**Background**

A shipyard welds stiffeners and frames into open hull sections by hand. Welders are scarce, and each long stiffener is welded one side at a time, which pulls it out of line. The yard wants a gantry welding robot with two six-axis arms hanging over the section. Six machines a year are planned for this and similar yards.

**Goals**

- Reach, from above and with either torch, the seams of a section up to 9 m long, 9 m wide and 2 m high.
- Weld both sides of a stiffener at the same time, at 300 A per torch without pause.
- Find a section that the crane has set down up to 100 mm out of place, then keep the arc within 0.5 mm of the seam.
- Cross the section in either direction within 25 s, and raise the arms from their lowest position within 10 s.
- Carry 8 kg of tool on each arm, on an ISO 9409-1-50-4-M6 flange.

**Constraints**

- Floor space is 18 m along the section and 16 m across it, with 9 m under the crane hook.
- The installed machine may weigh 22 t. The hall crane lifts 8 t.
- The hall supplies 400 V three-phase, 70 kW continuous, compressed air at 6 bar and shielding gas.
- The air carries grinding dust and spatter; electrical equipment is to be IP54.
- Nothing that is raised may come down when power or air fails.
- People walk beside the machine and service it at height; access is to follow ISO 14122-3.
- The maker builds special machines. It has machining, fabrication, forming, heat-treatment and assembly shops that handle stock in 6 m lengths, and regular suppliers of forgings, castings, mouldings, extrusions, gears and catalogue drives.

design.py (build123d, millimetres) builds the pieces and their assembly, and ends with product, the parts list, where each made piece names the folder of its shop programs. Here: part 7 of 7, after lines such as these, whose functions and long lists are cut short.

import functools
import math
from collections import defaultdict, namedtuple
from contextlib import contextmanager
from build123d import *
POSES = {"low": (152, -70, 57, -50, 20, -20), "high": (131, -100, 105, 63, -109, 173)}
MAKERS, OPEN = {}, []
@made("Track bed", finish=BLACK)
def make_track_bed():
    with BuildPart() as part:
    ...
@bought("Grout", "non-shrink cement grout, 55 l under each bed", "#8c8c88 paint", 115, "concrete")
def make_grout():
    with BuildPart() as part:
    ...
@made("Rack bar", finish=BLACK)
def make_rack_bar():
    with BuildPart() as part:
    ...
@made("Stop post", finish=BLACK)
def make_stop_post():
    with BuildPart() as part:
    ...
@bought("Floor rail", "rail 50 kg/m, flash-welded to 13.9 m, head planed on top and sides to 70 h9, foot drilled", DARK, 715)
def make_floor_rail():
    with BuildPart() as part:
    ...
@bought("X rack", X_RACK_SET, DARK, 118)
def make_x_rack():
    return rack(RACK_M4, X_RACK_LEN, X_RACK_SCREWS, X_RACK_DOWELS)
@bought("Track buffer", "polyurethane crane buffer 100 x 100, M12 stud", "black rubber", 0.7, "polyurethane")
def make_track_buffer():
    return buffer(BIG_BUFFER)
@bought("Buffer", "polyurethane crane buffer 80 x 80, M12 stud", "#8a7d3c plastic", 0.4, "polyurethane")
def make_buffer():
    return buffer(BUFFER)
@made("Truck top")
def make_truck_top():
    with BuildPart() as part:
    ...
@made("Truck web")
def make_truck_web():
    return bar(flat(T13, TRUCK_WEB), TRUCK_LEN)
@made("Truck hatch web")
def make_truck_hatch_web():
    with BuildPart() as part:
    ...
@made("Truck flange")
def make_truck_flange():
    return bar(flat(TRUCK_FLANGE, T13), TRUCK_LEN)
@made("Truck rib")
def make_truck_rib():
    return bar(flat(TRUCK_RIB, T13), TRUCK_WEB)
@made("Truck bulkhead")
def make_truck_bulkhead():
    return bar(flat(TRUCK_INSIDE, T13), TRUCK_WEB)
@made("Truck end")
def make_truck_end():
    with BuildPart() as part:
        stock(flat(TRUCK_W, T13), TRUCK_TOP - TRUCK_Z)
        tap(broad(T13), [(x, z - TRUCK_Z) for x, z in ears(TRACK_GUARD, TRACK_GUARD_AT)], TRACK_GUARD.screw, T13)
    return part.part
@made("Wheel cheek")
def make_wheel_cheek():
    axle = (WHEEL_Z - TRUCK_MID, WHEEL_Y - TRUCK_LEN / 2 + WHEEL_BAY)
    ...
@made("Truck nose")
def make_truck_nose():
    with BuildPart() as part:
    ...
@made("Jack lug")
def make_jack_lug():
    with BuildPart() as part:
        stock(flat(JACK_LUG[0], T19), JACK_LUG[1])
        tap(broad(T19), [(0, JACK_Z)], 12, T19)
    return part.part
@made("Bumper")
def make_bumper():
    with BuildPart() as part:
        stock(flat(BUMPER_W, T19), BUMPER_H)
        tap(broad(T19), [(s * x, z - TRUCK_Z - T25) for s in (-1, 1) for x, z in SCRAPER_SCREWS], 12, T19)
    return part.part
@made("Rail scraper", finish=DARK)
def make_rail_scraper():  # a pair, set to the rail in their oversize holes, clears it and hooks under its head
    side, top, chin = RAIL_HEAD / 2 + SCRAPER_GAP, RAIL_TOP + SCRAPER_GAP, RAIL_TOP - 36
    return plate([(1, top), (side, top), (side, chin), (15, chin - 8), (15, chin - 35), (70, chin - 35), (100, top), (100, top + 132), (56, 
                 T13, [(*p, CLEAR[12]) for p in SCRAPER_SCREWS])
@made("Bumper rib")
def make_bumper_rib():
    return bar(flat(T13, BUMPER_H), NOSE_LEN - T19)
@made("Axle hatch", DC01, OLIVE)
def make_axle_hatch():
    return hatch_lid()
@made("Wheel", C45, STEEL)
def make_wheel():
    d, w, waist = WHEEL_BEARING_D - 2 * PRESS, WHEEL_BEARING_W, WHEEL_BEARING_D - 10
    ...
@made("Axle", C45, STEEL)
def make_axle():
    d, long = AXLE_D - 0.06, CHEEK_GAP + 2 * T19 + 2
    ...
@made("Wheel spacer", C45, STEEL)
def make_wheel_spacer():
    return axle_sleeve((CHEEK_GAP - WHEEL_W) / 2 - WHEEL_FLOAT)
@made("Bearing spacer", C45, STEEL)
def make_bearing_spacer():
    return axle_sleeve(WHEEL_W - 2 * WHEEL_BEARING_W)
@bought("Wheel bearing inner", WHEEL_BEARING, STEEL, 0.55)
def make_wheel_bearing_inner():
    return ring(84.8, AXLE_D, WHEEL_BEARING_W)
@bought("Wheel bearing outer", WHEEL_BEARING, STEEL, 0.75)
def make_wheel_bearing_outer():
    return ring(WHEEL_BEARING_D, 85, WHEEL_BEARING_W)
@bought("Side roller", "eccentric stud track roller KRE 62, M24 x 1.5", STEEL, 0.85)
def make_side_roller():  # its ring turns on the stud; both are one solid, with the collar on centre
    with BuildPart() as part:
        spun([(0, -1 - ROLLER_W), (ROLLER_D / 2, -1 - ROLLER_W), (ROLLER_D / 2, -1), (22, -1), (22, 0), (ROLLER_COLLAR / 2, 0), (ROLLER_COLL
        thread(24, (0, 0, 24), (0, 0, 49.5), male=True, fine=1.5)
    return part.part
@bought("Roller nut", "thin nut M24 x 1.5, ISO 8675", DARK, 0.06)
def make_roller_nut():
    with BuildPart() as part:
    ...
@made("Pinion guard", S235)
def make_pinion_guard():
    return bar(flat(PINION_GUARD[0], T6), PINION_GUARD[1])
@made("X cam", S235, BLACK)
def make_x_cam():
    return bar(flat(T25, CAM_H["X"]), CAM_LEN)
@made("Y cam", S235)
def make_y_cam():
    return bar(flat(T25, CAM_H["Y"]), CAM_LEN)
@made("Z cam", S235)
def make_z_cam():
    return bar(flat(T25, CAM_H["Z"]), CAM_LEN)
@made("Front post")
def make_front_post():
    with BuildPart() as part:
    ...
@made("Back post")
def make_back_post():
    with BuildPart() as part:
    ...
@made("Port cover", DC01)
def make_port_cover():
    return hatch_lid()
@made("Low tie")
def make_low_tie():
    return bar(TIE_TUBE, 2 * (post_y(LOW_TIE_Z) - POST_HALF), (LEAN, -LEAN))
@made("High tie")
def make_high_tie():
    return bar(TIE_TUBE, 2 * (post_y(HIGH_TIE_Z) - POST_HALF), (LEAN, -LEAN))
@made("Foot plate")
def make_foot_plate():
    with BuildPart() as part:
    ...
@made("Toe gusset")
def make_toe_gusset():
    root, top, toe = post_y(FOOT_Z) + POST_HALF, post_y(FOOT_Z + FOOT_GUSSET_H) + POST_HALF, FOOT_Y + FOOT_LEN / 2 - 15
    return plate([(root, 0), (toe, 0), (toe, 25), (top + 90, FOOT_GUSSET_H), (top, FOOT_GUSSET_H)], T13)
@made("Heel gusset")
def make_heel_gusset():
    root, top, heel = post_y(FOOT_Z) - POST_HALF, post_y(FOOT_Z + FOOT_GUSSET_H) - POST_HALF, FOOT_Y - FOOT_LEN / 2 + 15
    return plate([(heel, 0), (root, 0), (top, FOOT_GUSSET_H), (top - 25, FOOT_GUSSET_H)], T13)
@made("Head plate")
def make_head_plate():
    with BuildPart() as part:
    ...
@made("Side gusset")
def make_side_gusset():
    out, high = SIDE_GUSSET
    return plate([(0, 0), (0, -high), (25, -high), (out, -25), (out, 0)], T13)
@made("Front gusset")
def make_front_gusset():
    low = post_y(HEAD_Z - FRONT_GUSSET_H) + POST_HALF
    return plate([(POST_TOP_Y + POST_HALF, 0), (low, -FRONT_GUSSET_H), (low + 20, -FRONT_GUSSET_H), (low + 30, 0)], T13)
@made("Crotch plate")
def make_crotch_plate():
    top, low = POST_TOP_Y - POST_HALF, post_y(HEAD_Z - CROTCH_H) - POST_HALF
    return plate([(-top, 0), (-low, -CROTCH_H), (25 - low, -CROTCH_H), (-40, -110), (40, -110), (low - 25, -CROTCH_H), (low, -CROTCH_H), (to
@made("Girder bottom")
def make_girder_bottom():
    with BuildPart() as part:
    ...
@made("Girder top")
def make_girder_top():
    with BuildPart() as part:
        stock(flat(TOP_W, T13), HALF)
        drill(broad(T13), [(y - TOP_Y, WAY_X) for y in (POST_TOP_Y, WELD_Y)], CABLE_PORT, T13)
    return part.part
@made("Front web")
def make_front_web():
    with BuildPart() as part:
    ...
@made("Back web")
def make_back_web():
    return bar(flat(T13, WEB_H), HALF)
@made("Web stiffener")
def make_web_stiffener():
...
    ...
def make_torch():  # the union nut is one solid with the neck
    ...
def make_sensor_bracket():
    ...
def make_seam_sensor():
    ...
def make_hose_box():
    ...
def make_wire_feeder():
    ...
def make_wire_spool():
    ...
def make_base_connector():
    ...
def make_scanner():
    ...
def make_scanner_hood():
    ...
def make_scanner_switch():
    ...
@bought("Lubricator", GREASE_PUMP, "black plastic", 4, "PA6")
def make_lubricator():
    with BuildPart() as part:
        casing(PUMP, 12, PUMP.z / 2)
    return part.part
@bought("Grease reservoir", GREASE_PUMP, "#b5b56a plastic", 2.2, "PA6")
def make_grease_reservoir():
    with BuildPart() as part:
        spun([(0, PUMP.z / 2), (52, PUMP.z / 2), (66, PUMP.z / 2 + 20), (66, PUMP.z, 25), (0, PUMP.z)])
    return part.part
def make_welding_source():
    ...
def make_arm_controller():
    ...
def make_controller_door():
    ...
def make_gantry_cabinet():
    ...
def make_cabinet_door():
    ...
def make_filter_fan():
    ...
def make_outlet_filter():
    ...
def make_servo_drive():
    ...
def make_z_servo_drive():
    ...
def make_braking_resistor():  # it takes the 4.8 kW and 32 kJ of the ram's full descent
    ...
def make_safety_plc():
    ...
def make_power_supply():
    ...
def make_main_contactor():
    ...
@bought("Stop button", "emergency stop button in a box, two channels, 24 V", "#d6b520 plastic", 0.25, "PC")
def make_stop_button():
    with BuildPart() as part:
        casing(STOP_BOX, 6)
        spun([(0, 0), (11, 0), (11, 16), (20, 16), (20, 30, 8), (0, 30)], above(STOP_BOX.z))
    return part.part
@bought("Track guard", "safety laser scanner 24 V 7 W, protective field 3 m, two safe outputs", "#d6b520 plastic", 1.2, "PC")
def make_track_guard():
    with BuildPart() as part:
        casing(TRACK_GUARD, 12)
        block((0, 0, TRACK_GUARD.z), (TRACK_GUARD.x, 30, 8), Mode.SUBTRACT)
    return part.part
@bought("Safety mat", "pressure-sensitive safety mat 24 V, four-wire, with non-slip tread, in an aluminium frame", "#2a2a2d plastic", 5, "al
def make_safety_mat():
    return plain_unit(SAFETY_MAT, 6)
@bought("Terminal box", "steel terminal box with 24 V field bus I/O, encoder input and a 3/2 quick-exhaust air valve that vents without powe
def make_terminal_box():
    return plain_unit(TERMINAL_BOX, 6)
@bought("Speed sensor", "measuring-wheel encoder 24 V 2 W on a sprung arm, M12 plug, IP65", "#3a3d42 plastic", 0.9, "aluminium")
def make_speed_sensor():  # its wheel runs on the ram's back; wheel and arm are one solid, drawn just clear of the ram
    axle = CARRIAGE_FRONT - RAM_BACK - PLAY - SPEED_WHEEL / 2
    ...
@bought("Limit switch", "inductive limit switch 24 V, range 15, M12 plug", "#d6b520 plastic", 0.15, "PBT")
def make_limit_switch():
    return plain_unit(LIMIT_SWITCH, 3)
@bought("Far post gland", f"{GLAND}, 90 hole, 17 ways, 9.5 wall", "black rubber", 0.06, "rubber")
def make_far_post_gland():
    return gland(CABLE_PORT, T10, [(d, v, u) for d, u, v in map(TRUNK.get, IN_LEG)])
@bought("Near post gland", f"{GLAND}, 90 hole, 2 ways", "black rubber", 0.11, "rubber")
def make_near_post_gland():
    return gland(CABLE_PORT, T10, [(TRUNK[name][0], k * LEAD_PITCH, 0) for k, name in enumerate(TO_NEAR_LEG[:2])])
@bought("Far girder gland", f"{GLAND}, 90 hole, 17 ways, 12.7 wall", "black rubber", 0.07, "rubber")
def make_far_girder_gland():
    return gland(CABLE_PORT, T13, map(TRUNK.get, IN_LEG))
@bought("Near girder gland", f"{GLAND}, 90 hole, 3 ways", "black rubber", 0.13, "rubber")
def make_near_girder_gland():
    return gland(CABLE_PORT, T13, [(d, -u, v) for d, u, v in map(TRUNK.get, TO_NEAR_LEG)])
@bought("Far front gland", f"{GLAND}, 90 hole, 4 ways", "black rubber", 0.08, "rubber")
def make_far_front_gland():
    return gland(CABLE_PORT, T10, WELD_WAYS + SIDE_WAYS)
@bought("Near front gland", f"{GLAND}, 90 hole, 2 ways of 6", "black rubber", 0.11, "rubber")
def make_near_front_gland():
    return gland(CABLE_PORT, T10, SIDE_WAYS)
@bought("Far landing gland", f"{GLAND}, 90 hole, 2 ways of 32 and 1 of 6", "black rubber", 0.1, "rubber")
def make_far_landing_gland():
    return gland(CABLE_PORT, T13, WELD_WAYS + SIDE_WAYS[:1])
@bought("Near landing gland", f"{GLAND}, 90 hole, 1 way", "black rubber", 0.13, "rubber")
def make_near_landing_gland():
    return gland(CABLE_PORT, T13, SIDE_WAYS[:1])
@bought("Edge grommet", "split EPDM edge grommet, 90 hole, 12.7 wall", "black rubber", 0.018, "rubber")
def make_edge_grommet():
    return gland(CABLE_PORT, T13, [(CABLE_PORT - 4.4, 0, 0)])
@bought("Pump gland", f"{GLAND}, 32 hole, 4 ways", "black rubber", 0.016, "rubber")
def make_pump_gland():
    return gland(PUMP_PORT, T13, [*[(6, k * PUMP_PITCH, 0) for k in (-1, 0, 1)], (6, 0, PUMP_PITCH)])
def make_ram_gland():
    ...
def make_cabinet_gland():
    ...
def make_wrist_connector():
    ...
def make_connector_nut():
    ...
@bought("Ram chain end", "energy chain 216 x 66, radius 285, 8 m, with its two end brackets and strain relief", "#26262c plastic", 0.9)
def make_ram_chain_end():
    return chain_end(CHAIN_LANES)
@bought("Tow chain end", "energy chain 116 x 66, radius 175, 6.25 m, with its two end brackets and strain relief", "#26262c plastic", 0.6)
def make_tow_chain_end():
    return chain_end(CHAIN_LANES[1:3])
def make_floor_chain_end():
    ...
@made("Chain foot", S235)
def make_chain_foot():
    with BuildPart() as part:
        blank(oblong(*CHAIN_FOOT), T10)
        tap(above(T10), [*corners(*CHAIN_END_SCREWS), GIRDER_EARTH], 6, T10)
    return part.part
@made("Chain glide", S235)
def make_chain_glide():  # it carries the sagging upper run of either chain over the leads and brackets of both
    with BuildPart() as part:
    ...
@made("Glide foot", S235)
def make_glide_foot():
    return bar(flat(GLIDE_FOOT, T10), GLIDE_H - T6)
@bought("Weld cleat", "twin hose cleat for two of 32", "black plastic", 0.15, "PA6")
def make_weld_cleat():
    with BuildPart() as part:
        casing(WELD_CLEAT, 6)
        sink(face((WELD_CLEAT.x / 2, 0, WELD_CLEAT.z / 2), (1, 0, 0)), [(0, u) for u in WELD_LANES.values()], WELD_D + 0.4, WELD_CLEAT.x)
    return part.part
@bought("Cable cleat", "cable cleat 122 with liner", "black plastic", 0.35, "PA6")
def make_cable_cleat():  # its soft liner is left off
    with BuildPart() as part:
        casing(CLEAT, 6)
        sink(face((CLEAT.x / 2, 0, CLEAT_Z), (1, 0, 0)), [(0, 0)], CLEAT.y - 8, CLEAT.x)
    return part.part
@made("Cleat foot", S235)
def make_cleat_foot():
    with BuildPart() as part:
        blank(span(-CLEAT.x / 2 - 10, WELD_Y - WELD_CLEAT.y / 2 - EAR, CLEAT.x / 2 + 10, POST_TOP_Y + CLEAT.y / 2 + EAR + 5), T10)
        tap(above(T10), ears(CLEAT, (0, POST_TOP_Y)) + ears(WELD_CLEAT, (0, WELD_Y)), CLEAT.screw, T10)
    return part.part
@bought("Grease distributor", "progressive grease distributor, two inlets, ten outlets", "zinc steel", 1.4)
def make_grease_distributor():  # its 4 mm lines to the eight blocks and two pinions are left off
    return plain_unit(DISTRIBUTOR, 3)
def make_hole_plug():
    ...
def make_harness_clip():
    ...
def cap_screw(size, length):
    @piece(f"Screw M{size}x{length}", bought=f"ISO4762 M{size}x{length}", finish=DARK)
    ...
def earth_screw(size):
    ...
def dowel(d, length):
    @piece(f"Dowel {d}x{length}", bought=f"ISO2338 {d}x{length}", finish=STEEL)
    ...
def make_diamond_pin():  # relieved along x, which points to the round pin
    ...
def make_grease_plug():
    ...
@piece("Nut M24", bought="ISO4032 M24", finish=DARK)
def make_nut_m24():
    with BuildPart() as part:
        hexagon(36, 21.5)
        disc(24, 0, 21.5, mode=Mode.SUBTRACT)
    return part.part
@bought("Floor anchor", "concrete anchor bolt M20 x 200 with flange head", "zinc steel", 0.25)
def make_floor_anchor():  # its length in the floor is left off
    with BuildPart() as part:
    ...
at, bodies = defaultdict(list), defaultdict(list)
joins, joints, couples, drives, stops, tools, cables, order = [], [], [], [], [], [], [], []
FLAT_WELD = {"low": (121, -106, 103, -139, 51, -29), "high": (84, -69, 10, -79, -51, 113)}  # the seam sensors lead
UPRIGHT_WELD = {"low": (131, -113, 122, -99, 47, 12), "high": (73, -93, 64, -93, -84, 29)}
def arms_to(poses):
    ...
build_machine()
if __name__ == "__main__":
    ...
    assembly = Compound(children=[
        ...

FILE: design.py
        *[place * cap_screw(16, 45)() for place in at["Screw M16x45"]],  # Screw M16x45
        at["Bow plate"][0] * make_bow_plate(),  # Bow plate-1
        at["Bow post"][0] * make_bow_post(),  # Bow post-1
        at["Bow brace"][0] * make_bow_brace(),  # Bow brace-1
        at["Hose bow"][0] * make_hose_bow(),  # Hose bow-1
        at["Chain bracket"][0] * make_chain_bracket(),  # Chain bracket-1
        at["Chain arm"][0] * make_chain_arm(),  # Chain arm-1
        at["Chain shelf"][0] * make_chain_shelf(),  # Chain shelf-1
        at["Chain bracket rib"][0] * make_chain_bracket_rib(),  # Chain bracket rib-1
        at["Scanner switch"][0] * make_scanner_switch(),  # Scanner switch-1
        *[place * earth_screw(8)() for place in at["Earth screw M8"]],  # Earth screw M8
        at["Ram gland"][0] * make_ram_gland(),  # Ram gland-1
        *[place * make_scanner() for place in at["Scanner"]],  # Scanner
        *[place * make_scanner_hood() for place in at["Scanner hood"]],  # Scanner hood
        at["Z gearbox"][0] * make_z_gearbox(),  # Z gearbox-1
        at["Z gearbox input"][0] * make_z_gearbox_input(),  # Z gearbox input-1
        at["Z gearbox output"][0] * make_z_gearbox_output(),  # Z gearbox output-1
        at["Z pinion"][0] * make_z_pinion(),  # Z pinion-1
        at["Z pinion washer"][0] * make_z_pinion_washer(),  # Z pinion washer-1
        *[place * dowel(12, 50)() for place in at["Dowel 12x50"]],  # Dowel 12x50
        at["Z motor"][0] * make_z_motor(),  # Z motor-1
        at["Z rotor"][0] * make_z_rotor(),  # Z rotor-1
        *[place * make_mount_side() for place in at["Mount side"]],  # Mount side
        *[place * make_mount_web() for place in at["Mount web"]],  # Mount web
        at["Mount flange"][0] * make_mount_flange(),  # Mount flange-1
        *[place * make_arm_seat() for place in at["Arm seat"]],  # Arm seat
        at["Mount face"][0] * make_mount_face(),  # Mount face-1
        *[place * dowel(12, 40)() for place in at["Dowel 12x40"]],  # Dowel 12x40
        *[place * make_diamond_pin() for place in at["Diamond pin"]],  # Diamond pin
        at["Mount bedding"][0] * make_mount_bedding(),  # Mount bedding-1
        *[place * cap_screw(16, 50)() for place in at["Screw M16x50"]],  # Screw M16x50
        *[place * make_arm_base() for place in at["Arm base"]],  # Arm base
        *[place * make_base_connector() for place in at["Base connector"]],  # Base connector
        *[place * make_swivel() for place in at["Swivel"]],  # Swivel
        *[place * make_harness_clip() for place in at["Harness clip"]],  # Harness clip
        *[place * make_grease_plug() for place in at["Grease plug"]],  # Grease plug
        *[place * make_a1_buffer() for place in at["A1 buffer"]],  # A1 buffer
        *[place * make_a1_motor_plate() for place in at["A1 motor plate"]],  # A1 motor plate
        *[place * make_shoulder_motor() for place in at["Shoulder motor"]],  # Shoulder motor
        *[place * make_shoulder_rotor() for place in at["Shoulder rotor"]],  # Shoulder rotor
        *[place * cap_screw(8, 20)() for place in at["Screw M8x20"]],  # Screw M8x20
        *[place * make_a1_reducer_case() for place in at["A1 reducer case"]],  # A1 reducer case
        *[place * make_a1_reducer_output() for place in at["A1 reducer output"]],  # A1 reducer output
        *[place * make_a1_reducer_input() for place in at["A1 reducer input"]],  # A1 reducer input
        *[place * make_a1_reducer_seal() for place in at["A1 reducer seal"]],  # A1 reducer seal
        *[place * cap_screw(6, 20)() for place in at["Screw M6x20"]],  # Screw M6x20
        *[place * cap_screw(8, 70)() for place in at["Screw M8x70"]],  # Screw M8x70
        *[place * make_a2_reducer_case() for place in at["A2 reducer case"]],  # A2 reducer case
        *[place * make_a2_reducer_output() for place in at["A2 reducer output"]],  # A2 reducer output
        *[place * make_a2_reducer_input() for place in at["A2 reducer input"]],  # A2 reducer input
        *[place * make_a2_reducer_seal() for place in at["A2 reducer seal"]],  # A2 reducer seal
        *[place * make_upper_arm() for place in at["Upper arm"]],  # Upper arm
        *[place * make_hole_plug() for place in at["Hole plug"]],  # Hole plug
        *[place * make_shoulder_cap() for place in at["Shoulder cap"]],  # Shoulder cap
        *[place * cap_screw(4, 12)() for place in at["Screw M4x12"]],  # Screw M4x12
        *[place * make_elbow_housing() for place in at["Elbow housing"]],  # Elbow housing
        *[place * make_a3_reducer_case() for place in at["A3 reducer case"]],  # A3 reducer case
        *[place * make_a3_reducer_output() for place in at["A3 reducer output"]],  # A3 reducer output
        *[place * make_a3_reducer_input() for place in at["A3 reducer input"]],  # A3 reducer input
        *[place * make_a3_reducer_seal() for place in at["A3 reducer seal"]],  # A3 reducer seal
        *[place * cap_screw(6, 35)() for place in at["Screw M6x35"]],  # Screw M6x35
        *[place * make_a3_motor() for place in at["A3 motor"]],  # A3 motor
        *[place * make_a3_rotor() for place in at["A3 rotor"]],  # A3 rotor
        *[place * make_a4_reducer_case() for place in at["A4 reducer case"]],  # A4 reducer case
        *[place * make_a4_reducer_output() for place in at["A4 reducer output"]],  # A4 reducer output
        *[place * make_a4_reducer_input() for place in at["A4 reducer input"]],  # A4 reducer input
        *[place * make_a4_spider_hub() for place in at["A4 spider hub"]],  # A4 spider hub
        *[place * cap_screw(5, 35)() for place in at["Screw M5x35"]],  # Screw M5x35
        *[place * make_a4_motor() for place in at["A4 motor"]],  # A4 motor
        *[place * make_a4_rotor() for place in at["A4 rotor"]],  # A4 rotor
        *[place * make_a4_coupling() for place in at["A4 coupling"]],  # A4 coupling
        *[place * make_a4_shaft() for place in at["A4 shaft"]],  # A4 shaft
        *[place * make_a4_jaw_hub() for place in at["A4 jaw hub"]],  # A4 jaw hub
        *[place * make_forearm_tube() for place in at["Forearm tube"]],  # Forearm tube
        *[place * cap_screw(10, 35)() for place in at["Screw M10x35"]],  # Screw M10x35
        *[place * make_elbow_cap() for place in at["Elbow cap"]],  # Elbow cap
        *[place * make_wrist_housing() for place in at["Wrist housing"]],  # Wrist housing
        *[place * make_wrist_body() for place in at["Wrist body"]],  # Wrist body
        *[place * make_a5_reducer_case() for place in at["A5 reducer case"]],  # A5 reducer case
        *[place * make_a5_reducer_output() for place in at["A5 reducer output"]],  # A5 reducer output
        *[place * make_a5_reducer_input() for place in at["A5 reducer input"]],  # A5 reducer input
        *[place * cap_screw(4, 30)() for place in at["Screw M4x30"]],  # Screw M4x30
        *[place * cap_screw(5, 20)() for place in at["Screw M5x20"]],  # Screw M5x20
        *[place * make_wrist_bearing_outer() for place in at["Wrist bearing outer"]],  # Wrist bearing outer
        *[place * make_wrist_bearing_inner() for place in at["Wrist bearing inner"]],  # Wrist bearing inner
        *[place * make_wrist_trunnion() for place in at["Wrist trunnion"]],  # Wrist trunnion
        *[place * make_a6_motor_plate() for place in at["A6 motor plate"]],  # A6 motor plate
        *[place * make_a6_motor() for place in at["A6 motor"]],  # A6 motor
        *[place * make_a6_rotor() for place in at["A6 rotor"]],  # A6 rotor
        *[place * cap_screw(3, 10)() for place in at["Screw M3x10"]],  # Screw M3x10
        *[place * make_a6_reducer_case() for place in at["A6 reducer case"]],  # A6 reducer case
        *[place * make_a6_reducer_output() for place in at["A6 reducer output"]],  # A6 reducer output
        *[place * make_a6_reducer_input() for place in at["A6 reducer input"]],  # A6 reducer input
        *[place * cap_screw(4, 40)() for place in at["Screw M4x40"]],  # Screw M4x40
        *[place * make_tool_flange() for place in at["Tool flange"]],  # Tool flange
        *[place * make_a5_motor_plate() for place in at["A5 motor plate"]],  # A5 motor plate
        *[place * make_a5_motor() for place in at["A5 motor"]],  # A5 motor
        *[place * make_a5_rotor() for place in at["A5 rotor"]],  # A5 rotor
        *[place * make_motor_pulley() for place in at["Motor pulley"]],  # Motor pulley
        *[place * make_wrist_pulley() for place in at["Wrist pulley"]],  # Wrist pulley
        *[place * make_wrist_belt() for place in at["Wrist belt"]],  # Wrist belt
        *[place * make_cover_seal() for place in at["Cover seal"]],  # Cover seal
        *[place * make_belt_cover() for place in at["Belt cover"]],  # Belt cover
        *[place * cap_screw(4, 10)() for place in at["Screw M4x10"]],  # Screw M4x10
        *[place * make_cable_cover() for place in at["Cable cover"]],  # Cable cover
        *[place * make_wrist_connector() for place in at["Wrist connector"]],  # Wrist connector
        *[place * make_connector_nut() for place in at["Connector nut"]],  # Connector nut
        *[place * make_hose_box_plate() for place in at["Hose box plate"]],  # Hose box plate
        *[place * make_hose_box() for place in at["Hose box"]],  # Hose box
        *[place * make_torch_mount() for place in at["Torch mount"]],  # Torch mount
        *[place * make_torch_body() for place in at["Torch body"]],  # Torch body
        *[place * make_torch() for place in at["Torch"]],  # Torch
        *[place * make_sensor_bracket() for place in at["Sensor bracket"]],  # Sensor bracket
        *[place * make_seam_sensor() for place in at["Seam sensor"]],  # Seam sensor
        *[place * make_wire_spool() for place in at["Wire spool"]],  # Wire spool
        *[place * make_wire_feeder() for place in at["Wire feeder"]],  # Wire feeder
        *[place * make_welding_source() for place in at["Welding source"]],  # Welding source
        *[place * make_arm_controller() for place in at["Arm controller"]],  # Arm controller
        *[place * make_controller_door() for place in at["Controller door"]],  # Controller door
        at["Gantry cabinet"][0] * make_gantry_cabinet(),  # Gantry cabinet-1
        *[place * cap_screw(12, 20)() for place in at["Screw M12x20"]],  # Screw M12x20
        *[place * make_servo_drive() for place in at["Servo drive"]],  # Servo drive
        at["Z servo drive"][0] * make_z_servo_drive(),  # Z servo drive-1
        at["Braking resistor"][0] * make_braking_resistor(),  # Braking resistor-1
        at["Safety PLC"][0] * make_safety_plc(),  # Safety PLC-1
        at["Power supply"][0] * make_power_supply(),  # Power supply-1
        at["Main contactor"][0] * make_main_contactor(),  # Main contactor-1
        at["Filter fan"][0] * make_filter_fan(),  # Filter fan-1
        at["Outlet filter"][0] * make_outlet_filter(),  # Outlet filter-1
        at["Cabinet gland"][0] * make_cabinet_gland(),  # Cabinet gland-1
        at["Cabinet door"][0] * make_cabinet_door(),  # Cabinet door-1
        *[place * cap_screw(6, 25)() for place in at["Screw M6x25"]],  # Screw M6x25
        *[place * make_floor_chain_end() for place in at["Floor chain end"]],  # Floor chain end
    ])

    product = {
        "name": "Two-arm shipbuilding gantry welding robot",
        "yearly": 6,
        "pieces": {name: MAKERS[name].entry | ({"threads": MAKERS[name].threads} if MAKERS[name].threads else {}) for name in at},
        "bodies": bodies, "joins": joins, "joints": joints, "couples": couples, "drives": drives, "stops": stops, "tools": tools,
        # Rails
        #   400 V three-phase, 125 A: hall supply, by the floor chain (5 x 35 mm2, with earth) to the Main contactor and its fuses; from there 32 A to each
        #     Welding source, 10 A to each Arm controller, 32 A to the four servo drives, and 2 A, taken ahead of the contactor, to the Power supply.
        #   230 V three-phase, 17 A: the transformer in each Arm controller, for its six drives (325 V link).
        #   24 V, 20 A: Power supply; Safety PLC 1 A, four gantry brakes 5.5 A, Scanners and Scanner switch 3.3 A, two Lubricators 2.5 A, Filter fan 1 A,
        #     Track guards and Safety mats 1.3 A, Terminal box, switches and Speed sensor 0.6 A.
        #   24 V, 6 A in each Arm controller: its six brakes 4 A, Seam sensor and Torch mount switch 0.5 A.
        #   Welding, to 39 V, 360 A without pause and 500 A at 40 % duty, and 60 V, 4 A for the wire drives: each Welding source, by its hose pack (120 mm2,
        #     gas, water, control cores; apart from the other cables) to Wire feeder, Hose box and Torch; back from the work by its work lead.
        #   Earth: from the mains' terminal to the deck; 35 mm2 bonds from deck to girder, girder to carriage and carriage to ram; 25 mm2 from the ram
        #     to each Arm base; a core in every motor's lead. A Welding source trips if its current strays into the earth.
        # Loads
        #   X and Y motors: a Servo drive each (16 A, 48 A peak). Z motor: Z servo drive (24 A, 72 A peak), which lowers the ram into the Braking resistor.
        #     Winding and brake by the orange lead (4 x 4 + 2 x 1 mm2), encoder by the green one.
        #   A1 to A6 motors (230 V): their Arm controller, by its power and signal cable to the Base connector; from there a spatter-proof winding-and-brake
        #     lead (1.5 mm2 to A4, 0.75 mm2 to A5 and A6) and an encoder lead to each motor, those of A5 and A6 by way of the Wrist connector.
        #   Scanners: Safety PLC (Ethernet, 24 V), one cable down the ram to the Scanner switch, and from there a lead to each.
        #   Limit switches: Safety PLC; that of X by its own cable, those of Y and Z by the Terminal box on the carriage.
        #   Speed sensor: Safety PLC, by the Terminal box; when it and the Z motor's encoder disagree, the valve vents and the Fall clamps close.
        #   Lubricators (on their own timers) and Filter fan: Power supply.
        #   Seam sensors and Torch mount switches: cores in the hose pack, and the field bus from Welding source to Arm controller.
        #   Stop buttons (both legs, platform, cabinet), Safety mats (both landings) and Track guards (all four truck ends): two channels each to the Safety PLC,
        #     which takes the torque off the servo drives and, by a link each, off the Arm controllers, lets brakes and Fall clamps close and opens the
        #     Main contactor. Once a mat is trodden on, all stays off until it is reset from the floor.
        #   Air, 6 bar: hall, floor chain, valve in the Terminal box, the four Fall clamps, which it holds open against their springs.
        #   Shielding gas: hall, floor chain, Welding source, hose pack, Torch.   Grease: Lubricators to the Grease distributor on the carriage.
        "cables": cables,
        "order": order,
        "tolerances": {"together": [["Head plate", "Girder seat"], ["Foot plate", "Truck top"], ["Mount flange", "Ram foot"]]},
        "stands": False,
        "mounted": [name for name in bodies["track"] if name.startswith(("Floor anchor", "Grout", "Bolt M16x60", "Floor chain end"))],
        "show": [{"move": {"X": -1200, "Y": 1800, "Z": 400}, "seconds": 1.5},
                 {"move": {"Z": -700} | arms_to(FLAT_WELD), "seconds": 1.5},
                 {"move": {"Y": -300}, "seconds": 2, "steady": True},
                 {"move": arms_to(UPRIGHT_WELD), "seconds": 1.2},
                 {"move": {"X": 0, "Y": 0, "Z": 0} | arms_to(POSES), "seconds": 1.5}],
        "spec": {"grams": 19000000,
                 "volts": 400, "watts": 70000, "ip": 54},
    }
